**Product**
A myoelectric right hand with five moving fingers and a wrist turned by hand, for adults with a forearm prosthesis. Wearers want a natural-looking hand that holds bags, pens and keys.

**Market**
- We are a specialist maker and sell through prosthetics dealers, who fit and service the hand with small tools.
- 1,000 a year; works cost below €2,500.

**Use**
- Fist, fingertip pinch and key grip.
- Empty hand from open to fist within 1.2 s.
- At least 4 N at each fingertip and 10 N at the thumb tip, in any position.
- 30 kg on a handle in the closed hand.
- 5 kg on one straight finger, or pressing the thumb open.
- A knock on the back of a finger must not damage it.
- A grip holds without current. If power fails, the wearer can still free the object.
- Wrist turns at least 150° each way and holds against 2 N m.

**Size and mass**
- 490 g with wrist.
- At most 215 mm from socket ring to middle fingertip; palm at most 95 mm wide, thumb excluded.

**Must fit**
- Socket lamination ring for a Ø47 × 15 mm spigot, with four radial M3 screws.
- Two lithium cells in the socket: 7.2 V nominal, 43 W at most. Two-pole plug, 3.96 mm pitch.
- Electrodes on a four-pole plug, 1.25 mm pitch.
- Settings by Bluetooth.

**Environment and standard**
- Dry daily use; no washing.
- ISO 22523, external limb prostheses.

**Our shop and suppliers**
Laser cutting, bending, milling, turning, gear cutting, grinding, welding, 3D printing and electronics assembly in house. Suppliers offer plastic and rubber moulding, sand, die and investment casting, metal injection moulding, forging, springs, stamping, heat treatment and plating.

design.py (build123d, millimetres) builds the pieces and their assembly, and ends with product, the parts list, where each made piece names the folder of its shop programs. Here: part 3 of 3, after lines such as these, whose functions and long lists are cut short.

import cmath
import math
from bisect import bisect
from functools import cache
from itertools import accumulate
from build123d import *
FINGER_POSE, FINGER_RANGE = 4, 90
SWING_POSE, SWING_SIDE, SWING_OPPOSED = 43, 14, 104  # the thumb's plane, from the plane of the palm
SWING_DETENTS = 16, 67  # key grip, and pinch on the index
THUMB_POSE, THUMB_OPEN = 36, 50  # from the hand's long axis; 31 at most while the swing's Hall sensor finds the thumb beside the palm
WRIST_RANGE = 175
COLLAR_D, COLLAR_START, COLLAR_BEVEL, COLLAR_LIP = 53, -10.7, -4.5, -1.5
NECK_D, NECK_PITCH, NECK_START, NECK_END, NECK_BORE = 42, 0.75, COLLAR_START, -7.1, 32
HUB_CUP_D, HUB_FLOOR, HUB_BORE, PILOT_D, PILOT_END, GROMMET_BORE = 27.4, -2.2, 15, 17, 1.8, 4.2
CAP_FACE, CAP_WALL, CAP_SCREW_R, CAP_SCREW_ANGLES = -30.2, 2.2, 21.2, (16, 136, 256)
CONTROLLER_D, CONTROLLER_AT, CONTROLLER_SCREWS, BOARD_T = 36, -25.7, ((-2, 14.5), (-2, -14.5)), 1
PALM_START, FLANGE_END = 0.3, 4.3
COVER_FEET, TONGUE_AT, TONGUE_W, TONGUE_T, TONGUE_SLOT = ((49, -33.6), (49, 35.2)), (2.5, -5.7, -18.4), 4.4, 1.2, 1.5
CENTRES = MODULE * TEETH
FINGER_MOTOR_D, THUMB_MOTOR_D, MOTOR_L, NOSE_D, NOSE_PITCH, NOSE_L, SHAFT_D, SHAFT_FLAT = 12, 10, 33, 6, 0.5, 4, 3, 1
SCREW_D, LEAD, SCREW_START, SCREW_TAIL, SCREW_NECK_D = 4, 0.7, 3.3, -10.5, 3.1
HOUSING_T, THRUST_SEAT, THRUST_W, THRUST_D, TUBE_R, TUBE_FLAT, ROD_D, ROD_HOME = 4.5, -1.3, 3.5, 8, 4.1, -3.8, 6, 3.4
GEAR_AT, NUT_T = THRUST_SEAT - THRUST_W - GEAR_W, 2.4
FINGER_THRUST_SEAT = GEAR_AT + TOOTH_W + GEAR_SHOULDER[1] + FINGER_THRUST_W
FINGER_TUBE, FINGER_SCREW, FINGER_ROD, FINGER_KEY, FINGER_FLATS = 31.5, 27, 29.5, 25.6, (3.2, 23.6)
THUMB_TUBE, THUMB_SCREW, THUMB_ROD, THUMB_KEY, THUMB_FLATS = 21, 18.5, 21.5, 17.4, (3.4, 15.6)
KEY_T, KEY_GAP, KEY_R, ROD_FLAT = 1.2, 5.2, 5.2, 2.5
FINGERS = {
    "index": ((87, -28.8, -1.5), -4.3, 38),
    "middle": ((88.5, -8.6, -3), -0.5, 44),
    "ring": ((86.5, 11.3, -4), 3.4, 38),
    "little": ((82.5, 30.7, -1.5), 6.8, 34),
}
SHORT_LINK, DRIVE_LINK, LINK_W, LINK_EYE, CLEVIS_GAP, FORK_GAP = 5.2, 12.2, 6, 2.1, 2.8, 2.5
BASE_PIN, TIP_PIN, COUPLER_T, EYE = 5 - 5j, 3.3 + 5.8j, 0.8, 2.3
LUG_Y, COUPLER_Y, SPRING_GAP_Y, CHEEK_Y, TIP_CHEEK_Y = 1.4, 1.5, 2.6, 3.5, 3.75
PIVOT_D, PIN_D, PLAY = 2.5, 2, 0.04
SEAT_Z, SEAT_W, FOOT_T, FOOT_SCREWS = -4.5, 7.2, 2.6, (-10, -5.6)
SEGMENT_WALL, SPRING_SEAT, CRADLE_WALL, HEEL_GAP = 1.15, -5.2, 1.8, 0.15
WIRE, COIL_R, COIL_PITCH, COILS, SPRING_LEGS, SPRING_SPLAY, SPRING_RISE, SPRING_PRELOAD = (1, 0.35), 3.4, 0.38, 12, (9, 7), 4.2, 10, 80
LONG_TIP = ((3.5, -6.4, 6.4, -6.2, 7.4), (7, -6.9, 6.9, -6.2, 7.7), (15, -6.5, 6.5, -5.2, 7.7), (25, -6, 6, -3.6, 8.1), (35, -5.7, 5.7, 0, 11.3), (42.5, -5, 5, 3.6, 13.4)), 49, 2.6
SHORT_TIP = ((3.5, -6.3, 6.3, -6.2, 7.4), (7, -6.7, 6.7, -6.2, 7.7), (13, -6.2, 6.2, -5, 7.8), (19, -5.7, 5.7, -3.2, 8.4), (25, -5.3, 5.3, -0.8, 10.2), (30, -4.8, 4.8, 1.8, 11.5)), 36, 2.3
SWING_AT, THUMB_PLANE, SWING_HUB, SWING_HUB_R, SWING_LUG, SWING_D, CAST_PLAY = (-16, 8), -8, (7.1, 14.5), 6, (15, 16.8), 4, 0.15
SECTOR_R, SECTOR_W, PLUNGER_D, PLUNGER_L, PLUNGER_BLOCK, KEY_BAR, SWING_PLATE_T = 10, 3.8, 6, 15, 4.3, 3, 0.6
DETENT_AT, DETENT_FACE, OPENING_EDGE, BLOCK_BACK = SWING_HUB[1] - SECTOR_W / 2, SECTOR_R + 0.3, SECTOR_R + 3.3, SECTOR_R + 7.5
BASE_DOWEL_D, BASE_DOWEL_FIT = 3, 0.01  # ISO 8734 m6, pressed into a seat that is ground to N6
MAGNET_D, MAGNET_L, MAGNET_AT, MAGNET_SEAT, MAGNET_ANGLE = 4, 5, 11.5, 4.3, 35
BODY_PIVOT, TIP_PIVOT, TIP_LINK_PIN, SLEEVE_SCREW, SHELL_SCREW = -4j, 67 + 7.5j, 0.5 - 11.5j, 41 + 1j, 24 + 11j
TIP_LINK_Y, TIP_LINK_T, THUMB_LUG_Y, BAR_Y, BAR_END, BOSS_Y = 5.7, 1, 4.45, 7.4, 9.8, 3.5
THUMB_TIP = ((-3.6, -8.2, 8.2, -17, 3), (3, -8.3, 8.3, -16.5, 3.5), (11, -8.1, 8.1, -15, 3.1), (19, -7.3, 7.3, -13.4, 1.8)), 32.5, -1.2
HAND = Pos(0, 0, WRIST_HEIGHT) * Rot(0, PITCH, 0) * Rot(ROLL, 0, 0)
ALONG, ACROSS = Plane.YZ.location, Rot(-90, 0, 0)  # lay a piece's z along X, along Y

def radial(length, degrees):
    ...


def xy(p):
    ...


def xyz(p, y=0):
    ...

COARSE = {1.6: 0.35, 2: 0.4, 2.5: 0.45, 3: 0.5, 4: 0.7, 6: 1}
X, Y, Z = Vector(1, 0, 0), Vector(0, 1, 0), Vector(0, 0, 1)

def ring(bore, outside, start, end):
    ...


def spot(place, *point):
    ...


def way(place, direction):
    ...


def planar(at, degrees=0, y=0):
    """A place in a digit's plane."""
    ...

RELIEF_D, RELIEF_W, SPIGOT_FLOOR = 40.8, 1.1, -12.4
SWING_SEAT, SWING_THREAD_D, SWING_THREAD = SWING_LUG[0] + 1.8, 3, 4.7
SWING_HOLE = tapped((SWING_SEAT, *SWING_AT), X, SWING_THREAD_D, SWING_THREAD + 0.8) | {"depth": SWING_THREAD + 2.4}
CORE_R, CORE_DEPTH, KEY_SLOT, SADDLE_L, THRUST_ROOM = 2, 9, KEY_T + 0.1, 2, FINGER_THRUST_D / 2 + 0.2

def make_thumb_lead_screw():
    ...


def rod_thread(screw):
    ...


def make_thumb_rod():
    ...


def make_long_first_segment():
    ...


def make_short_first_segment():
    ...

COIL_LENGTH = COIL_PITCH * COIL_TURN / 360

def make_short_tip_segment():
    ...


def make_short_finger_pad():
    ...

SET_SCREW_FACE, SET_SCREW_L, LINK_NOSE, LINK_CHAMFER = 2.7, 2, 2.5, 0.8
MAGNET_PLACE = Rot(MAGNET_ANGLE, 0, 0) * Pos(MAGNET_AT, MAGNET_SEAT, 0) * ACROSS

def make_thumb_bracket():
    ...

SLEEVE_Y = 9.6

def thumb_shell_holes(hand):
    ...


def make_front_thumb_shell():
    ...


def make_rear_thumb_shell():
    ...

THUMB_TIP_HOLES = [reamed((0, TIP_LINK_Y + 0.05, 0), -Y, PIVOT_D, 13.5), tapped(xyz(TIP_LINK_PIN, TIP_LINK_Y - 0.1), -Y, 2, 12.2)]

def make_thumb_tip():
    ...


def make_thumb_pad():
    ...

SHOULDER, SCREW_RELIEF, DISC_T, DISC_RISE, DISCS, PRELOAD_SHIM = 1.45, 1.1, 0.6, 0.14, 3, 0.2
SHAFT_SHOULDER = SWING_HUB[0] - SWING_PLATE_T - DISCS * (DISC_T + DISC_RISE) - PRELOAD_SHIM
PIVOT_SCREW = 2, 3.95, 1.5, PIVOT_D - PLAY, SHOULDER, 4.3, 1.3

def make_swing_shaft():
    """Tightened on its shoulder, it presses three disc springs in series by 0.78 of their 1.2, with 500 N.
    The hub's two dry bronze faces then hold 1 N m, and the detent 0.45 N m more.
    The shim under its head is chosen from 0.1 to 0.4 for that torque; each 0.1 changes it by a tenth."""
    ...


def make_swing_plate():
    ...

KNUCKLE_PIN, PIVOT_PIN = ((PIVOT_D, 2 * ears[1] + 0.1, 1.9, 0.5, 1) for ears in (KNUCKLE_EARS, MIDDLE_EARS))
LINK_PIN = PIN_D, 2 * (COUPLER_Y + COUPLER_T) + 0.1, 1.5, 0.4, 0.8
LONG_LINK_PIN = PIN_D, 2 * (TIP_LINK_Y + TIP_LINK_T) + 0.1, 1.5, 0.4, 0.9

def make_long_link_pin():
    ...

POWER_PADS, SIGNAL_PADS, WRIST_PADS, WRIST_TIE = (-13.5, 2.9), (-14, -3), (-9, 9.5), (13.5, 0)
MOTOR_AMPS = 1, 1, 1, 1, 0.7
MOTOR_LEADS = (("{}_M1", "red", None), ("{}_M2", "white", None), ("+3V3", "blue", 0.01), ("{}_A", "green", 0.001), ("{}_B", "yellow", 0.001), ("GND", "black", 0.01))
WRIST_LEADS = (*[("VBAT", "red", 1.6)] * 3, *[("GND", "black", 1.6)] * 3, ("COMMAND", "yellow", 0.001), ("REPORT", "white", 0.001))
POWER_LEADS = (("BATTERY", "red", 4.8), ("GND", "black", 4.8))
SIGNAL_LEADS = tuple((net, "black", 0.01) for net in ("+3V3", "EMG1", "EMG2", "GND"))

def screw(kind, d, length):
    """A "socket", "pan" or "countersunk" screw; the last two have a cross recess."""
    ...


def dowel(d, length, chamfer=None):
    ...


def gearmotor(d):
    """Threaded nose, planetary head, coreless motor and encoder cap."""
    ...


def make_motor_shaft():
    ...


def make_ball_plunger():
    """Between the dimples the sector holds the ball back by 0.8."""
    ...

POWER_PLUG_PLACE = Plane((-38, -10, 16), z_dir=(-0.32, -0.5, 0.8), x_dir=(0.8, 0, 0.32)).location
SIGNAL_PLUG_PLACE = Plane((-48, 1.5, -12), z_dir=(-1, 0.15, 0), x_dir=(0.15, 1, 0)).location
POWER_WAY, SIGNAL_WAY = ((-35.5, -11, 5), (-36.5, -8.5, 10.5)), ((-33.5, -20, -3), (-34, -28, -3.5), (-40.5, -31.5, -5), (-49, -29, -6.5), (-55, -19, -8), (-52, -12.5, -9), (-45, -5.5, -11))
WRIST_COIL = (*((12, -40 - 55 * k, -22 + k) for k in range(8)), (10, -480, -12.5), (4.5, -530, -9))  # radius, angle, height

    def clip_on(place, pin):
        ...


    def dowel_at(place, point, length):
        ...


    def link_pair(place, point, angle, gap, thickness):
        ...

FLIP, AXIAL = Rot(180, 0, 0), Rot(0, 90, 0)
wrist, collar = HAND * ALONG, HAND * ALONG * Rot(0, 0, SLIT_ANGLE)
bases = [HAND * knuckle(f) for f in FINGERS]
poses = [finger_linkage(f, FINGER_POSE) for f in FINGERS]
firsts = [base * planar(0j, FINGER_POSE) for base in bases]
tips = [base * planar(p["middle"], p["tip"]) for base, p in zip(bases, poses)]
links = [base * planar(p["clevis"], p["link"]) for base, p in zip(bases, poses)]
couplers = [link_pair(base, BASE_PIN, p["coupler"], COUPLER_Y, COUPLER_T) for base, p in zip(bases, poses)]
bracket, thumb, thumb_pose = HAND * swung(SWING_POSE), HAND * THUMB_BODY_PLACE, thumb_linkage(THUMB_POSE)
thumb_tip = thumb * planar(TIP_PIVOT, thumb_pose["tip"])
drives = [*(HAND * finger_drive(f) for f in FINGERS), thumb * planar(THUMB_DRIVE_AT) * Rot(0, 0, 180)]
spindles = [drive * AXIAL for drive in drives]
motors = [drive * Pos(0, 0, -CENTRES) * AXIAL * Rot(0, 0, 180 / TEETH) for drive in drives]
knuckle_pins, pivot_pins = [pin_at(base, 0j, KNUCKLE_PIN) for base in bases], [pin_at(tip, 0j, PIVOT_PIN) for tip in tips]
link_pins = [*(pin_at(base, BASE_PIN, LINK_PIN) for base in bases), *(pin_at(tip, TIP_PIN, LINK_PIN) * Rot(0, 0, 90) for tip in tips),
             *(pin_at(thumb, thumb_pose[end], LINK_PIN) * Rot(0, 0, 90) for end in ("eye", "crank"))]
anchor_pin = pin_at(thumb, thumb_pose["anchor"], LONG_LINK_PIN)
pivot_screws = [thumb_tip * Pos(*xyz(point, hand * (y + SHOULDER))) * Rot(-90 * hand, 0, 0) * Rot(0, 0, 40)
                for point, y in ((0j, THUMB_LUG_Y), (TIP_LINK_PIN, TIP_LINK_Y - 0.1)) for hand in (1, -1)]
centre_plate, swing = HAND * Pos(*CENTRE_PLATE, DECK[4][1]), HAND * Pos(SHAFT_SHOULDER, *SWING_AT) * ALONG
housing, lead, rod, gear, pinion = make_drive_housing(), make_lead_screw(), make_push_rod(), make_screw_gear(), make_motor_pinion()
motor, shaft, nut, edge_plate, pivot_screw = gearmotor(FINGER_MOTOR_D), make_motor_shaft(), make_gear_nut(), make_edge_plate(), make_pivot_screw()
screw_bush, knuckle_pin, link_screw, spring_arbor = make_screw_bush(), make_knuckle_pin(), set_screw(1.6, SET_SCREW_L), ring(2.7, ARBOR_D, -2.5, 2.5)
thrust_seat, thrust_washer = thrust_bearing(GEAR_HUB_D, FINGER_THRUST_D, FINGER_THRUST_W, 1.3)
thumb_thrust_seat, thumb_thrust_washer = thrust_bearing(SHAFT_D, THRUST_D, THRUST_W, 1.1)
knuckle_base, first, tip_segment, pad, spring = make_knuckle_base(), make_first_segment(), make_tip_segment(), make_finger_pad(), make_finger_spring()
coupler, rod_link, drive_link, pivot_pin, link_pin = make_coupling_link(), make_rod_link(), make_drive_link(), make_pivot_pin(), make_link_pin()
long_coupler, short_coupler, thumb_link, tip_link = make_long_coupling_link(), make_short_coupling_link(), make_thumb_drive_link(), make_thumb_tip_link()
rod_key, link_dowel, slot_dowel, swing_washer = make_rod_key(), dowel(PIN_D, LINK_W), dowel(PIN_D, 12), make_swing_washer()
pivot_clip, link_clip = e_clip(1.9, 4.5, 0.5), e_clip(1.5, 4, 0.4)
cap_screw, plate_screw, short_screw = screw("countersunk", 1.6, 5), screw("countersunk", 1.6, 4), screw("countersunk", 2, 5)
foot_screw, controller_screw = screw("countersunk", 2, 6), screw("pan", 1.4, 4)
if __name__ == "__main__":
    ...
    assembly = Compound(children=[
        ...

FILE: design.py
        motors[4] * gearmotor(THUMB_MOTOR_D),  # Thumb gearmotor-1
        *[place * shaft for place in motors[:4]],  # Motor shaft
        motors[4] * make_motor_shaft(),  # Thumb motor shaft-1
        *[place * Pos(0, 0, GEAR_AT) * pinion for place in motors],  # Motor pinion
        *[place * Pos(0, 0, GEAR_AT) * gear for place in spindles],  # Screw gear
        *[place * Pos(0, 0, GEAR_AT - NUT_T) * nut for place in spindles],  # Gear nut
        *[place * screw_bush for place in spindles],  # Screw bush
        *[place * Pos(0, 0, FINGER_THRUST_SEAT) * thrust_seat for place in spindles[:4]],  # Thrust bearing seat
        *[place * Pos(0, 0, FINGER_THRUST_SEAT) * thrust_washer for place in spindles[:4]],  # Thrust bearing washer
        spindles[4] * Pos(0, 0, THRUST_SEAT) * thumb_thrust_seat,  # Thumb thrust bearing seat-1
        spindles[4] * Pos(0, 0, THRUST_SEAT) * thumb_thrust_washer,  # Thumb thrust bearing washer-1
        *[place * lead for place in spindles[:4]],  # Lead screw
        spindles[4] * make_thumb_lead_screw(),  # Thumb lead screw-1
        *[base * planar(p["clevis"] - FINGER_ROD) * ALONG * rod for base, p in zip(bases, poses)],  # Push rod
        thumb * planar(thumb_pose["eye"] + THUMB_ROD) * Rot(0, 0, 180) * ALONG * make_thumb_rod(),  # Thumb rod-1
        *[drive * Pos(x + KEY_SLOT - KEY_T - 0.03, 0, 0) * ALONG * rod_key for drive, x in zip(drives, [FINGER_KEY] * 4 + [THUMB_KEY])],  # Rod key
        *[base * knuckle_base for base in bases],  # Knuckle base
        *[base * Pos(x, 0, SEAT_Z + FOOT_T - 0.04) * foot_screw for base in bases for x in FOOT_SCREWS],  # Base screw
        *[firsts[k] * first for k in (0, 2)],  # First segment
        firsts[1] * make_long_first_segment(),  # Long first segment-1
        firsts[3] * make_short_first_segment(),  # Short first segment-1
        *[tip * tip_segment for tip in tips[:3]],  # Tip segment
        tips[3] * make_short_tip_segment(),  # Short tip segment-1
        *[tip * pad for tip in tips[:3]],  # Finger pad
        tips[3] * make_short_finger_pad(),  # Short finger pad-1
        *[tip * ACROSS * spring for tip in tips],  # Finger spring
        *[tip * ACROSS * spring_arbor for tip in tips],  # Spring arbor
        *[place * coupler for place in couplers[0] + couplers[2]],  # Coupling link
        *[place * long_coupler for place in couplers[1]],  # Long coupling link
        *[place * short_coupler for place in couplers[3]],  # Short coupling link
        *[link * rod_link for link in links],  # Rod link
        *[link * Pos(SHORT_LINK, 0, 0) * drive_link for link in links],  # Drive link
        *[dowel_at(link, x + 0j, LINK_W) * link_dowel for x in (0, SHORT_LINK) for link in links],  # Link dowel
        *[dowel_at(link, SHORT_LINK + DRIVE_LINK + 0j, 12) * slot_dowel for link in links],  # Slot dowel
        *[link * Pos(0, 0, PIN_D / 2 + SET_SCREW_L) * link_screw for link in links],  # Link screw
        *[place * knuckle_pin for place in knuckle_pins],  # Knuckle pin
        *[place * pivot_pin for place in pivot_pins],  # Pivot pin
        *[clip_on(place, pin) * Rot(0, 0, 90) * pivot_clip for places, pin in ((knuckle_pins, KNUCKLE_PIN), (pivot_pins, PIVOT_PIN)) for place in places],  # Pivot clip
        *[place * link_pin for place in link_pins],  # Link pin
        anchor_pin * make_long_link_pin(),  # Long link pin-1
        *[place * link_clip for place in [*(clip_on(pin, LINK_PIN) for pin in link_pins), clip_on(anchor_pin, LONG_LINK_PIN)]],  # Link clip
        bracket * make_thumb_bracket(),  # Thumb bracket-1
        swing * FLIP * make_swing_shaft(),  # Swing shaft-1
        swing * ring(SWING_D + 0.05, 8, 0, PRELOAD_SHIM),  # Preload shim-1
        *[swing * Pos(0, 0, PRELOAD_SHIM + (k + k % 2) * (DISC_T + DISC_RISE)) * Rot(180 * k, 0, 0) * swing_washer for k in range(DISCS)],  # Swing washer
        HAND * Pos(SWING_HUB[0] - SWING_PLATE_T, *SWING_AT) * ALONG * make_swing_plate(),  # Swing plate-1
        HAND * Pos(0, *SWING_AT) * ALONG * ring(4.1, 2 * SWING_HUB_R, SWING_HUB[1], SWING_LUG[0]),  # Swing shim-1
        HAND * Pos(DETENT_AT, SWING_AT[0] + SECTOR_R + 0.22 + PLUNGER_L, SWING_AT[1]) * ACROSS * make_ball_plunger(),  # Ball plunger-1
        bracket * MAGNET_PLACE * dowel(MAGNET_D, MAGNET_L, 0.15),  # Swing magnet-1
        dowel_at(thumb, BODY_PIVOT, 18) * dowel(BASE_DOWEL_D + BASE_DOWEL_FIT, 18),  # Thumb dowel-1
        thumb * make_front_thumb_shell(),  # Front thumb shell-1
        thumb * make_rear_thumb_shell(),  # Rear thumb shell-1
        *[thumb * Pos(*xyz(SLEEVE_SCREW, hand * (SLEEVE_Y - 0.04))) * Rot(-90 * hand, 0, 0) * short_screw for hand in (1, -1)],  # Sleeve screw
        thumb * Pos(*xyz(SHELL_SCREW, -2.5)) * Rot(90, 0, 0) * screw("socket", 1.6, 6),  # Thumb shell screw-1
        *[place * thumb_link for place in link_pair(thumb, thumb_pose["crank"], thumb_pose["link"], COUPLER_Y, COUPLER_T)],  # Thumb drive link
        *[place * tip_link for place in link_pair(thumb, thumb_pose["anchor"], thumb_pose["coupler"], TIP_LINK_Y, TIP_LINK_T)],  # Thumb tip link
        thumb_tip * make_thumb_tip(),  # Thumb tip-1
        thumb_tip * make_thumb_pad(),  # Thumb pad-1
        *[place * pivot_screw for place in pivot_screws],  # Pivot screw
    ])

    # ------------------------------------------------------------ Product
    def at(place, *point):
        return [round(v, 4) for v in spot(place, *(point or (0, 0, 0)))]

    def toward(place, direction, length=1):
        return [round(v * length, 6) for v in way(place, direction)]

    def copies(name, *numbers):
        return [f"{name}-{n}" for n in numbers]

    def thread(male, d, start, end, pitch=None):
        return {"male": male, "d": d, "pitch": pitch or COARSE[d], "from": list(start), "to": list(end)}

    def axial_thread(male, d, start, end, pitch=None):
        return [thread(male, d, (0, 0, start), (0, 0, end), pitch)]

    def taps(holes):
        return [thread(False, h["tap"], h["at"], Vector(h["at"]) + Vector(h["along"]) * h["tap_depth"]) for h in holes if "tap" in h]

    def hinge(name, on, moves, place, point=0j, axis=-Y, **more):
        return {"name": name, "type": "hinge", "on": on, "moves": moves, "at": at(place, *xyz(point)), "axis": toward(place, axis), **more}

    def loop(first_body, second_body, place, point):
        return {"between": [first_body, second_body], "at": at(place, *xyz(point)), "axis": toward(place, -Y)}

    def put(names, place=None, direction=None, travel=15, **more):
        step = {"put": [names] if isinstance(names, str) else names, **more}
        return step | {"from": toward(place, Vector(direction).normalized()), "travel": travel} if place else step

    SATIN, GREEN, STEEL = "satin nickel", "#a3a288 rubber", "stainless steel"
    # The A356 castings come from the foundry in temper T6
    MADE = {
        ("aluminium 6061-T6", SATIN): ["Socket spigot", "Wrist collar"],
        ("aluminium 7075-T6", "aluminium"): ["Wrist hub", "Drive housing"],
        ("aluminium A356", SATIN): ["Palm frame", "First segment", "Long first segment", "Short first segment", "Tip segment", "Short tip segment",
                                    "Front thumb shell", "Rear thumb shell", "Thumb tip"],
        ("alloy steel 42CrMo4", SATIN): ["Thumb bracket"],
        ("aluminium A356", "aluminium"): ["Thumb housing"],
        ("stainless steel 420", STEEL): ["Knuckle base", "Rod link", "Drive link", "Knuckle pin", "Pivot pin", "Link pin", "Long link pin", "Pivot screw", "Swing shaft", "Stop peg"],
        ("stainless spring steel 301", STEEL): ["Coupling link", "Long coupling link", "Short coupling link", "Thumb drive link", "Thumb tip link", "Finger spring"],
        ("stainless steel 304", STEEL): ["Centre plate", "Edge plate", "Rod key"],
        ("stainless steel 303", STEEL): ["Lead screw", "Thumb lead screw", "Motor pinion"],
        ("brass C360", "nickel"): ["Thumb rod"],
        ("brass C360", "brass"): ["Screw gear"],
        ("acetal (POM)", "white plastic"): ["Wrist bush", "Friction ring"],
        ("PC-ABS", "white plastic"): ["End cap", "Back cover"],
        ("silicone", GREEN): ["Glove", "Finger pad", "Short finger pad", "Thumb pad"],
        ("silicone", "#55604a rubber"): ["Button"],
        # The push rods' bronze is hard-drawn, with 1.5 times the yield strength of brass C360
        ("phosphor bronze", "bronze"): ["Push rod", "Screw bush", "Swing plate"],
        ("FR4", "green"): ["Motor board", "Controller board"],
    }
    pieces = {name: {"folder": name.lower().replace(" ", "_"), "material": material, "finish": finish} for (material, finish), names in MADE.items() for name in names}
    for name, threads in {
        "Socket spigot": axial_thread(True, NECK_D, NECK_START + RELIEF_W, NECK_END, NECK_PITCH),
        "Wrist collar": axial_thread(False, NECK_D, COLLAR_START, COLLAR_BEVEL, NECK_PITCH),
        "Lead screw": axial_thread(True, SCREW_D, SCREW_START, FINGER_SCREW) + axial_thread(True, SHAFT_D, SCREW_TAIL, GEAR_AT + 0.5),
        "Thumb lead screw": axial_thread(True, SCREW_D, SCREW_START, THUMB_SCREW) + axial_thread(True, SHAFT_D, SCREW_TAIL, GEAR_AT + 0.5),
        "Push rod": taps([rod_thread(FINGER_SCREW)]),
        "Thumb rod": taps([rod_thread(THUMB_SCREW)]),
        "Swing shaft": axial_thread(True, SWING_THREAD_D, SHAFT_SHOULDER - SWING_SEAT - SWING_THREAD, SHAFT_SHOULDER - SWING_SEAT),
        "Palm frame": taps([SWING_HOLE]),
        "Pivot screw": axial_thread(True, 2, -SHOULDER - PIVOT_SCREW[1], -SHOULDER),
        "Front thumb shell": taps(thumb_shell_holes(-1)),
        "Rear thumb shell": taps(thumb_shell_holes(1)),
        "Thumb tip": taps(THUMB_TIP_HOLES),
    }.items():
        pieces[name]["threads"] = threads
    GEARMOTOR = "coreless DC motor 12 mm, 7.2 V 1 A, 2.55 mNm/A, 1.5 ohm, with 16:1 planetary gearhead (1660 rpm), encoder and six leads"
    THUMB_GEARMOTOR = "coreless DC motor 10 mm, 7.2 V 0.7 A, 2.3 mNm/A, 2.8 ohm, with 28:1 planetary gearhead (970 rpm), encoder and six leads"
    THRUST, THUMB_THRUST = "thrust ball bearing F6-12M 6x12x4.5, static rating 1.6 kN", "thrust ball bearing F3-8M 3x8x3.5, static rating 0.6 kN"
    pieces |= {
        "Gearmotor": {"bought": GEARMOTOR, "finish": "steel", "grams": 14.5, "threads": axial_thread(True, NOSE_D, -NOSE_L, 0, NOSE_PITCH)},
        "Motor shaft": {"bought": GEARMOTOR, "finish": "steel", "grams": 0.5},
        "Thumb gearmotor": {"bought": THUMB_GEARMOTOR, "finish": "steel", "grams": 10, "threads": axial_thread(True, NOSE_D, -NOSE_L, 0, NOSE_PITCH)},
        "Thumb motor shaft": {"bought": THUMB_GEARMOTOR, "finish": "steel", "grams": 0.5},
        "Thrust bearing seat": {"bought": THRUST, "finish": "steel", "grams": 1.3},
        "Thrust bearing washer": {"bought": THRUST, "finish": "steel", "grams": 0.8},
        "Thumb thrust bearing seat": {"bought": THUMB_THRUST, "finish": "steel", "grams": 0.55},
        "Thumb thrust bearing washer": {"bought": THUMB_THRUST, "finish": "steel", "grams": 0.3},
        "Wave spring": {"bought": "nested wave spring 34x40, three turns of 3x0.4, five waves, free height 2.4, 600 N at a height of 1.4 mm", "material": "spring steel", "finish": "steel"},
        "Swing washer": {"bought": "disc spring 12x4.2x0.6, free height 1, 500 N at 0.26 mm", "material": "spring steel", "finish": "blackened steel"},
        "Preload shim": {"bought": "shim ring DIN 988 4x8x0.2", "material": "spring steel", "finish": "steel"},
        "Cable grommet": {"bought": "cable grommet for a 15 mm hole, gripping a 4.3 mm bundle", "material": "silicone", "finish": "black rubber"},
        "Ball plunger": {"bought": "spring ball plunger M6x15, heavy spring, 28 to 47 N", "material": "stainless steel 304", "finish": STEEL, "grams": 2,
                         "threads": axial_thread(True, PLUNGER_D, -PLUNGER_L, 0)},
        "Swing shim": {"bought": "bronze thrust washer 4.1x12x0.5", "material": "phosphor bronze", "finish": "bronze"},
        "Swing magnet": {"bought": "MAGNET 4x5", "finish": "nickel"},
        "Spring arbor": {"bought": "nylon spacer 2.7x5x5", "material": "PA6", "finish": "black plastic"},
        **{name: {"bought": f"hardened and ground dowel pin ISO 8734 {size}", "material": "stainless steel 420", "finish": STEEL}
           for name, size in {"Stop pin": "1.5x5", "Link dowel": "2x6", "Slot dowel": "2x12", "Thumb dowel": "3x18"}.items()},
        "Power plug": {"bought": "JST VH 2 crimp housing, 10 A", "material": "PA6", "finish": "white plastic"},
        "Signal plug": {"bought": "PicoBlade 4 crimp housing", "material": "PA6", "finish": "white plastic"},
        **{name: {"bought": size, "finish": STEEL} for name, size in {
            "Lock screw": "ISO4762 M2x8", "Hub screw": "ISO4762 M2.5x6", "Link screw": "ISO4026 M1.6x2", "Thumb shell screw": "ISO4762 M1.6x6",
            "Board screw": "ISO7045 M1.6x4", "Controller screw": "TAPPING 1.4x4",
            "Gear nut": "ISO4032 M3", "Pivot clip": "DIN6799 1.9", "Link clip": "DIN6799 1.5"}.items()},
        **{name: {"bought": size, "material": "stainless steel 304", "finish": STEEL, "threads": axial_thread(True, d, -length, -0.5 * d, pitch)} for name, size, d, length, pitch in (
            ("Base screw", "countersunk cross-head screw M2x6, ISO 7046", 2, 6, None), ("Sleeve screw", "countersunk cross-head screw M2x5, ISO 7046", 2, 5, None),
            ("Cap screw", "countersunk cross-head screw M1.6x5, ISO 7046", 1.6, 5, None), ("Plate screw", "countersunk cross-head screw M1.6x4, ISO 7046", 1.6, 4, None),
            ("Centre screw", "countersunk cross-head screw M2x5, ISO 7046", 2, 5, None), ("Front cover screw", "countersunk cross-head thread-forming screw 1.6x12", 1.6, 12, -0.64),
            ("Drive screw", "countersunk cross-head screw M2x6, ISO 7046", 2, 6, None))},
    }

    FIRSTS = ["First segment-1", "Long first segment-1", "First segment-2", "Short first segment-1"]
    TIPS, PADS = copies("Tip segment", 1, 2, 3) + ["Short tip segment-1"], copies("Finger pad", 1, 2, 3) + ["Short finger pad-1"]
    COUPLERS = [copies("Coupling link", 1, 2), copies("Long coupling link", 1, 2), copies("Coupling link", 3, 4), copies("Short coupling link", 1, 2)]
    HOUSINGS, SCREWS, RODS, MOTORS, SHAFTS, SEATS, WASHERS = (copies(name, 1, 2, 3, 4) + [f"Thumb {last}-1"] for name, last in (
        ("Drive housing", "housing"), ("Lead screw", "lead screw"), ("Push rod", "rod"), ("Gearmotor", "gearmotor"), ("Motor shaft", "motor shaft"),
        ("Thrust bearing seat", "thrust bearing seat"), ("Thrust bearing washer", "thrust bearing washer")))
    DIGITS, SHELLS = [*FINGERS, "thumb"], ["Rear thumb shell-1", "Front thumb shell-1"]

    bodies = {
        "socket": ["Socket spigot-1"],
        "palm": ["Palm frame-1", "Wrist hub-1", "Stop peg-1", "Cable grommet-1", "Back cover-1", "Button-1", "Glove-1", "Motor board-1", "Centre plate-1", "Centre screw-1",
                 "Swing shaft-1", *copies("Swing washer", 1, 2, 3), "Preload shim-1", "Swing plate-1", "Swing shim-1", "Ball plunger-1", *copies("Hub screw", 1, 2, 3, 4), *copies("Board screw", 1, 2, 3),
                 *copies("Edge plate", 1, 2), *copies("Plate screw", 1, 2), "Front cover screw-1", *copies("Drive screw", *range(1, 9)), *copies("Base screw", *range(1, 9))],
        "thumb bracket": ["Thumb bracket-1", "Swing magnet-1", "Thumb dowel-1", "Long link pin-1", "Link clip-11", "Link pin-10", "Link clip-10"],
        "thumb": [*SHELLS, "Thumb shell screw-1", *copies("Sleeve screw", 1, 2), *copies("Pivot screw", 1, 2)],
        "thumb tip": ["Thumb tip-1", "Thumb pad-1", *copies("Pivot screw", 3, 4)],
        "thumb coupler": copies("Thumb tip link", 1, 2),
        "thumb rod": ["Thumb rod-1", "Link pin-9", "Link clip-9"],
        "thumb link": copies("Thumb drive link", 1, 2),
    }
    swing_range = [SWING_SIDE - SWING_POSE, SWING_OPPOSED - SWING_POSE]
    joints = [
        hinge("wrist", "socket", "palm", HAND, axis=X, range=[-WRIST_RANGE, WRIST_RANGE], holds_by=["Friction ring-1", "Wrist hub-1"], lifted=True),
        hinge("thumb swing", "palm", "thumb bracket", bracket, sum(SWING_HUB) / 2 + 0j, -X, range=swing_range, holds_by=["Swing plate-1", "Thumb bracket-1"], lifted=True),
        hinge("thumb base", "thumb bracket", "thumb", thumb, BODY_PIVOT, range=[THUMB_POSE - THUMB_OPEN, THUMB_POSE], lifted=True),
        hinge("thumb tip joint", "thumb", "thumb tip", thumb_tip),
        hinge("thumb coupler", "thumb bracket", "thumb coupler", thumb, thumb_pose["anchor"]),
    ]
    stops = [*({"joint": "wrist", "at": end, "between": ["Stop peg-1", "Stop pin-1"]} for end in (-WRIST_RANGE, WRIST_RANGE)),
             *({"joint": "thumb swing", "at": end, "between": ["Thumb bracket-1", "Palm frame-1"]} for end in swing_range)]
    loops = [loop("thumb coupler", "thumb tip", thumb, thumb_pose["lever"]), loop("thumb link", "thumb bracket", thumb, thumb_pose["crank"])]
    tools = [{"on": "Thumb pad-1", "at": at(thumb_tip, THUMB_TIP[0][-1][0], 0, THUMB_TIP[0][-1][4]), "payload_kg": 1.1}]
    couples, springs, order = [], [], []
    # Pinions and rod keys sit in retaining compound. Threadlocker holds the motors' noses, gear nuts, swing shaft, plunger and all screws in metal;
    joins = [["Wrist bush-1", "Socket spigot-1", "press"], ["Stop pin-1", "Socket spigot-1", "press"], ["Stop peg-1", "Wrist hub-1", "press"],
             ["Button-1", "Back cover-1", "snap"], ["Thumb dowel-1", "Thumb bracket-1", "press"], ["Thumb pad-1", "Thumb tip-1", "glue"],
             ["Cable grommet-1", "Wrist hub-1", "press"], ["Swing magnet-1", "Thumb bracket-1", "glue"], ["Glove-1", "Palm frame-1", "glue"]]

    for k, finger in enumerate(FINGERS):
        n, base, pose = k + 1, bases[k], poses[k]
        bodies["palm"] += [f"Knuckle base-{n}", f"Knuckle pin-{n}", f"Pivot clip-{n}", f"Link pin-{n}", f"Link clip-{n}"]
        bodies |= {
            f"{finger} first": [FIRSTS[k]],
            f"{finger} tip": [TIPS[k], PADS[k], f"Finger spring-{n}", f"Spring arbor-{n}", f"Pivot pin-{n}", *(f"{name}-{n + 4}" for name in ("Pivot clip", "Link pin", "Link clip"))],
            f"{finger} coupler": COUPLERS[k],
            f"{finger} rod": [RODS[k]],
            f"{finger} link": [f"Rod link-{n}", f"Link dowel-{n}", f"Link screw-{n}"],
            f"{finger} drive link": [f"Drive link-{n}", f"Link dowel-{n + 4}", f"Slot dowel-{n}"],
        }
        joints += [hinge(f"{finger} knuckle", "palm", f"{finger} first", base, range=[-FINGER_POSE, FINGER_RANGE - FINGER_POSE]),
                   hinge(f"{finger} middle joint", f"{finger} first", f"{finger} tip", tips[k]),
                   hinge(f"{finger} coupler", "palm", f"{finger} coupler", base, BASE_PIN),
                   hinge(f"{finger} chain", f"{finger} link", f"{finger} drive link", links[k], SHORT_LINK + 0j, holds_by="load")]
        loops += [loop(f"{finger} coupler", f"{finger} tip", base, pose["lever"]), loop(f"{finger} drive link", f"{finger} first", base, pose["pin"])]
        joins += [[PADS[k], TIPS[k], "glue"], *([pin, f"Drive link-{n}", "press"] for pin in (f"Link dowel-{n + 4}", f"Slot dowel-{n}"))]
        # 28 N mm at the open stop, three times what the finger's weight asks, and 62 N mm in the fist
        springs.append({"copy": f"Finger spring-{n}", "to": [f"{finger} tip", at(tips[k], *xyz(complex(SPRING_LEGS[1], -COIL_R) * radial(1, SPRING_RISE), COIL_LENGTH / 2))],
                        "from": [f"{finger} first", at(tips[k], *xyz(complex(-SPRING_LEGS[0], -COIL_R) * radial(1, SPRING_SPLAY), -COIL_LENGTH / 2))]})
        rows, end, rise = SHORT_TIP if finger == "little" else LONG_TIP
        tools.append({"on": PADS[k], "at": at(tips[k], rows[-1][0], 0, rows[-1][4]), "payload_kg": 0.45})

    for k, digit in enumerate(DIGITS):
        n, drive, carrier = k + 1, drives[k], "thumb" if digit == "thumb" else "palm"
        bodies[carrier] += [HOUSINGS[k], MOTORS[k], f"Screw bush-{n}", SEATS[k], f"Rod key-{n}"]
        bodies |= {f"{digit} screw": [SCREWS[k], f"Screw gear-{n}", f"Gear nut-{n}", WASHERS[k]],
                   f"{digit} motor": [SHAFTS[k], f"Motor pinion-{n}"]}
        joints += [hinge(f"{digit} rod", carrier, f"{digit} rod", drive, (THUMB_TUBE if digit == "thumb" else FINGER_TUBE) - 4 + 0j, X, type="slide"),
                   hinge(f"{digit} link", f"{digit} rod", f"{digit} link", *((thumb, thumb_pose["eye"]) if digit == "thumb" else (links[k],))),
                   hinge(f"{digit} screw", carrier, f"{digit} screw", drive, 2 + 0j, X),
                   hinge(f"{digit} motor", carrier, f"{digit} motor", drive, -2 - 1j * CENTRES, X)]
        couples += [{"follows": f"{digit} screw", "drive": f"{digit} rod", "ratio": -360 / LEAD, "between": [SCREWS[k], RODS[k]]},
                    {"follows": f"{digit} motor", "drive": f"{digit} screw", "ratio": -1, "between": [f"Motor pinion-{n}", f"Screw gear-{n}"]}]
        joins += [[f"Motor pinion-{n}", SHAFTS[k], "glue"], [f"Screw bush-{n}", HOUSINGS[k], "press"], [f"Rod key-{n}", HOUSINGS[k], "glue"]]
        order.append({"group": f"{digit} drive", "steps": [
            put(HOUSINGS[k]), put(f"Screw bush-{n}", drive, X, 36), put(SCREWS[k], drive, X, 45),
            put([SEATS[k], WASHERS[k]], drive, -X), put(f"Screw gear-{n}", drive, -X), put(f"Gear nut-{n}", drive, -X),
            put([MOTORS[k], SHAFTS[k]], drive, X, 45), put(f"Motor pinion-{n}", drive, -X), put(RODS[k], drive, X, 30), put(f"Rod key-{n}", drive, Z)]})

    for k, finger in enumerate(FINGERS):
        n, base = k + 1, bases[k]
        # The tip goes in tilted about the end of the spring's leg, so that the coil passes under the couplers' eyes
        tilted = {"at": at(tips[k], -SPRING_LEGS[0], 0, SPRING_SEAT), "axis": toward(base, Y), "angle": 3}
        order += [
            {"group": f"{finger} chain", "steps": [put(f"Drive link-{n}"), put(f"Rod link-{n}", links[k], -X), put(f"Link dowel-{n + 4}", base, Y)]},
            {"group": f"{finger} spring", "steps": [put(f"Finger spring-{n}"), put(f"Spring arbor-{n}", base, Y)]},
            {"group": f"{finger} tip", "steps": [put(TIPS[k]), put(PADS[k], in_place="opened"), put(f"@{finger} spring", tips[k] * planar(0j, SPRING_RISE), -X)]},
            {"group": f"{finger} base", "steps": [
                put(f"Knuckle base-{n}"), put(COUPLERS[k][0], base, Y), put(COUPLERS[k][1], base, -Y), put(f"Link pin-{n}", base, Y), put(f"Link clip-{n}", base, -Z)]},
            {"group": finger, "steps": [
                put(f"@{finger} base"), put(FIRSTS[k], firsts[k], X, 55), put(f"Knuckle pin-{n}", base, Y), put(f"Pivot clip-{n}", base, Z),
                put(f"@{finger} tip", turn=tilted, path=[toward(firsts[k], X, 25)]),
                put([f"Pivot pin-{n}", f"Link pin-{n + 4}"], base, Y), put([f"Pivot clip-{n + 4}", f"Link clip-{n + 4}"], tips[k], Z)]},
        ]
    order += [
        {"group": "thumb tip", "steps": [put("Thumb tip-1"), put("Thumb pad-1", thumb_tip, Z, 25)]},
        {"group": "thumb", "steps": [
            put("@thumb drive"), put("Thumb drive link-1", thumb, Y), put("Thumb drive link-2", thumb, -Y),
            put("Link pin-9", thumb, Y), put("Link clip-9", thumb, Z), put("Thumb bracket-1", thumb, -X, 30), put("Link pin-10", thumb, Y), put("Link clip-10", thumb, Z),
            put("Thumb tip link-1", thumb, Y), put("Thumb tip link-2", thumb, -Y), put(["Long link pin-1", "Thumb dowel-1"], thumb, Y, 25), put("Link clip-11", thumb, -X),
            put(SHELLS[0], thumb, Y, 25), put(SHELLS[1], thumb, -Y, 25), put("Sleeve screw-1", thumb, Y), put(["Sleeve screw-2", "Thumb shell screw-1"], thumb, -Y),
            put("@thumb tip", thumb_tip, X, 25), put(copies("Pivot screw", 1, 3), thumb, Y), put(copies("Pivot screw", 2, 4), thumb, -Y),
            put("Swing magnet-1", bracket * MAGNET_PLACE, Z)]},
        {"group": "hub", "steps": [
            put("Wrist hub-1"), put(["Stop peg-1", "Cable grommet-1"], HAND, -X), put("Friction ring-1", HAND, X), put("Wave spring-1", HAND, X), put("Wrist collar-1", HAND, X)]},
        {"group": "spigot", "steps": [put("Socket spigot-1"), put("Wrist bush-1", HAND, X), put("Stop pin-1", HAND, X)]},
        {"group": "cover", "steps": [put("Back cover-1"), put("Button-1", HAND, Z, 30)]},
        {"group": "controller", "steps": [
            put("End cap-1"), put("Controller board-1", HAND, X), put(copies("Controller screw", 1, 2), HAND, X),
            put(["Power plug-1", "Signal plug-1"], HAND, -X)]},
        put("Palm frame-1"), put(["Centre plate-1", *copies("Edge plate", 1, 2)], HAND, Z, 25), put([*copies("Plate screw", 1, 2), "Centre screw-1"], HAND, Z, 25),
    ]

    def fit_finger(k):
        """The rod goes through the knuckle wall aslant, then the drive swings up under the palm. A pin press sets the slot dowel from the side that is still open."""
        finger, n, base = DIGITS[k], k + 1, bases[k]
        aslant = {"at": at(base, -15, 0, -5), "axis": toward(base, -Y), "angle": 25}
        return [put(f"@{finger}", base, Z, 40), put(copies("Base screw", 2 * n - 1, 2 * n), base, Z, 25),
                put(f"@{finger} drive", turn=aslant, path=[toward(base * planar(0j, 25), -X, 9), toward(base, -Z, 35)]),
                put(copies("Drive screw", 2 * n - 1, 2 * n), base, Z, 20), put(f"@{finger} chain", base, Z), put([f"Slot dowel-{n}", f"Link dowel-{n}"], base, Y, 20),
                put(f"Link screw-{n}", links[k], Z)]

    order += [
        *fit_finger(0), *fit_finger(1), *fit_finger(2),
        put("@thumb", HAND, Z, 40), put("Swing shim-1", HAND, -Z, 35), put("Swing plate-1", HAND, -Y, 25), *(put(f"Swing washer-{n}", HAND, -Y, 20) for n in (3, 2, 1)),
        put("Preload shim-1", HAND, -Y, 20), put("Swing shaft-1", HAND, -X, 25), put("Ball plunger-1", HAND, Y, 45), *fit_finger(3),
        put("@hub", HAND, -X), put(copies("Hub screw", 1, 2, 3, 4), HAND, -X, 20),
        put("@spigot", HAND, -X), put("Lock screw-1", collar, Y, 20), put("@controller", HAND, -X, 20), put(copies("Cap screw", 1, 2, 3), HAND, -X),
        put("Motor board-1", HAND, -Z, 20), put(copies("Board screw", 1, 2, 3), HAND, -Z),
        put("Glove-1", in_place="opened"),
        # The cover's tongue goes in first, then its front swings shut
        put("@cover", turn={"at": at(HAND, FLANGE_END, 0, TONGUE_AT[2]), "axis": toward(HAND, Y), "angle": 7},
            path=[toward(HAND * Rot(0, 7, 0), X, 3), toward(HAND * Rot(0, 18, 0), X, 7), toward(HAND, -Z, 30)]),
        put("Front cover screw-1", HAND, Z, 25),
    ]

    def wires(leads, start, end, size, digit="", first_pin=1):
        return [[net.format(digit.upper()), f"{start}.{pin}", f"{end}.{pin}", f"{size} {colour}", amps or MOTOR_AMPS[DIGITS.index(digit)]]
                for pin, (net, colour, amps) in enumerate(leads, first_pin)]

    def motor_lead(n, size, runs, **more):
        drive, digit = drives[n - 1], DIGITS[n - 1]
        ends = {"motor": {"on": MOTORS[n - 1], "by": "lead", "at": at(drive, MOTOR_L, 0, -CENTRES), "out": toward(drive, X), "row": toward(drive, Y), "pitch": 0.85},
                "board": {"board": "Motor board-1", "ref": f"J{n}", "after": "Board screw-3", "keyed": "each lead reaches only its own socket",
                          "amps": 2, "mm2": 0.09}}  # Pico-Clasp contacts, for AWG28 to 32
        return {"name": f"{digit.capitalize()} motor", "after": "Board screw-3", "ends": ends, "runs": runs, "wires": wires(MOTOR_LEADS, "motor", "board", size, digit), **more}

    def outer_lead(name, ref, pads, housing, place, points, length, leads, size, **cover):
        """Soldered through the controller, and potted in the end cap against a pull."""
        return {"name": name, "after": f"{name} plug-1",
                "ends": {"board": {"board": "Controller board-1", "ref": ref, "out": toward(HAND, -X)},
                         "plug": {"drawn": f"{name} plug-1", "by": housing, "at": at(HAND * place), "out": toward(HAND * place, -Z),
                                  "row": toward(HAND * place, X), "fitted_in_place": True}},
                "holds": {"potting": {"by": "glue", "on": "End cap-1", "at": at(wrist, *pads, CAP_FACE + 0.7), "along": toward(HAND, -X)}},
                "runs": [["board", 3.2, "potting"], {"via": ["potting", length, *(at(HAND, *p) for p in points), "plug"], **cover}],
                "wires": wires(leads, "board", "plug", size)}

    harnesses = [
        *(motor_lead(n, "AWG28 PTFE", [["motor", 19, "board"]]) for n in (1, 2, 3, 4)),
        # Round the back of the base pivot to the bracket's flank, then round the swing's hub; the slack lies in the palm
        motor_lead(5, "AWG30 silicone", [["motor", 48, *(at(thumb, *p) for p in ((8, 0, -8), (-1, 0, -11), (-7.5, 0, -5))), "arm", 52,
                                          *(at(HAND, *p) for p in ((8, -23, 8), (7, -19, -1), (7, -10, -5), (6.5, -6, -12))), "board"]],
                   holds={"arm": {"tie": "Thumb bracket-1", "at": at(bracket, 10, -0.6, -11.5), "along": toward(bracket, Vector(-0.15, 0.7, 0.7))}}),
        # A coil of a turn and a half in the spigot winds and unwinds with the wrist, and lets the end cap come well out
        {"name": "Wrist", "after": "Controller screw-2",
         "ends": {"controller": {"board": "Controller board-1", "ref": "J3", "out": toward(HAND, X)},
                  "board": {"board": "Motor board-1", "ref": "J6", "after": "Board screw-3", "fitted_in_place": True}},
         "holds": {"tie": {"tie": "Controller board-1", "at": at(wrist, *WRIST_TIE, CONTROLLER_AT + BOARD_T + 2), "along": toward(wrist, -Y)},
                   "grommet": {"by": "Cable grommet-1", "at": at(HAND, HUB_FLOOR + 0.6, 0, 0), "along": toward(HAND, X), "after": "@controller"}},
         "runs": [["controller", 33, at(wrist, 5, 9.5, CONTROLLER_AT + 4), "tie", 116, *(at(wrist, *xy(radial(r, a)), z) for r, a, z in WRIST_COIL),
                   "grommet", 27, at(HAND, 6, 2, -7), at(HAND, 6.8, 5, -14.5), "board"]],
         "wires": wires(WRIST_LEADS[:6], "controller", "board", "AWG24 silicone") + wires(WRIST_LEADS[6:], "controller", "board", "AWG28 silicone", first_pin=7)},
        outer_lead("Power", "J1", POWER_PADS, "JST VH 2", POWER_PLUG_PLACE, POWER_WAY, 22, POWER_LEADS, "AWG18 silicone"),
        outer_lead("Signal", "J2", SIGNAL_PADS, "PicoBlade 4", SIGNAL_PLUG_PLACE, SIGNAL_WAY, 68, SIGNAL_LEADS, "AWG32 PTFE", cover="twisted"),
    ]

    def grip(*angles):
        return {f"{finger} knuckle": angle for finger, angle in zip(FINGERS, angles)}

    product = {
        "name": "Five-finger myoelectric hand",
        "yearly": 1000,
        "pieces": pieces,
        "bodies": bodies,
        "joins": joins,
        "joints": joints,
        "stops": stops,
        "loops": loops,
        "couples": couples,
        "springs": springs,
        "slings": [["Glove-1", "palm", "thumb"]],
        # Screws, rods, spur gears, slots and pivots run in MoS2 lithium grease, NLGI 2 (friction 0.09).
        # A finger's motor gives 2.4 mN m at 1 A and 3.1 at its bridge's limit of 1.28 A; the thumb's 1.5 at 0.7 A and 1.95 at 0.89 A.
        # Gears and bush (0.76), M4 x 0.7 screw (0.375), guide and pivots (0.87) leave 86 and 112 N on a finger's link, 94 and 121 N on the thumb's:
        # There is no brake: the screw's lead of 3.6 degrees locks itself and holds without current. A finger's drive only pulls, and its spring opens it
        "drives": [
            {"joint": "thumb base", "by": [MOTORS[4], SHAFTS[4]], "rated": 1.11, "peak": 1.43, "speed": 55, "brake": True},
            *({"joint": f"{finger} knuckle", "by": [MOTORS[k], SHAFTS[k]], "rated": 0.67, "peak": 0.87, "speed": 90, "brake": True} for k, finger in enumerate(FINGERS)),
        ],
        # VBAT: two lithium cells in the socket, with their protection and switch, 7.2 V, 4.8 A with all drives at their rating and 6 A at the bridges' limits, of which the controller allows 5.1 A,
        #       through the Power lead (9 A), the 8 A fuse, which they load to three quarters at most, and the Wrist harness (9 A)
        # +3V3: a 150 mA regulator on each board, for the controllers, the radio, the encoders and, through the Signal lead, the electrodes
        # Motors and encoders: each digit's lead goes to J1 to J5 of the motor board; U2 drives index and middle, U3 ring and little, U4 the thumb
        # The button and the buzzer sit on the motor board; on a long press its controller pulls the sleep line, which cuts all five drives
        # Thumb swing: the Hall sensor U6 on the motor board reads the magnet on the bracket's hub
        # Without power the grip stays shut; the thumb swings aside by hand to free what it holds
        "harnesses": harnesses,
        "tools": tools,
        "order": order,
        "show": [
            {"move": {"thumb swing": SWING_DETENTS[1] - SWING_POSE, "thumb base": -14, "wrist": -40}, "seconds": 1},
            {"move": {**grip(31, 80, 80, 80), "thumb base": 10}, "seconds": 1},
            {"move": {**grip(0, 0, 0, 0), "thumb base": 5}, "seconds": 1},
            {"move": {"thumb swing": SWING_DETENTS[0] - SWING_POSE}, "seconds": 0.7},
            {"move": grip(40, 84, 84, 84), "seconds": 1},
            {"move": {"thumb base": 25}, "seconds": 0.4},
            {"move": {"thumb base": 5}, "seconds": 0.4},
            {"move": {**grip(0, 0, 0, 0), "thumb swing": 0, "wrist": 0}, "seconds": 1},
        ],
        "carries": [{"on": TIPS, "newtons": 300, "way": toward(HAND, X)}],
        "stands": False,
        "mounted": ["Socket spigot-1"],
        "part_of": "forearm prosthesis",
        "spec": {"grams": 490, "volts": 7.2, "watts": 43,
                 "loads": [{"on": TIPS[0], "newtons": 49, "way": toward(tips[0], -Z), "at": at(tips[0], 25, 0, -2)},
                           *({"on": f"Slot dowel-{n}", "newtons": 670, "way": toward(link, X), "at": at(link, SHORT_LINK + DRIVE_LINK, 0, 0)} for n, link in enumerate(links, 1)),
                           {"on": "Thumb tip-1", "newtons": 49, "way": toward(thumb_tip, -Z), "at": at(thumb_tip, 15, 0, -11)}]},
    }
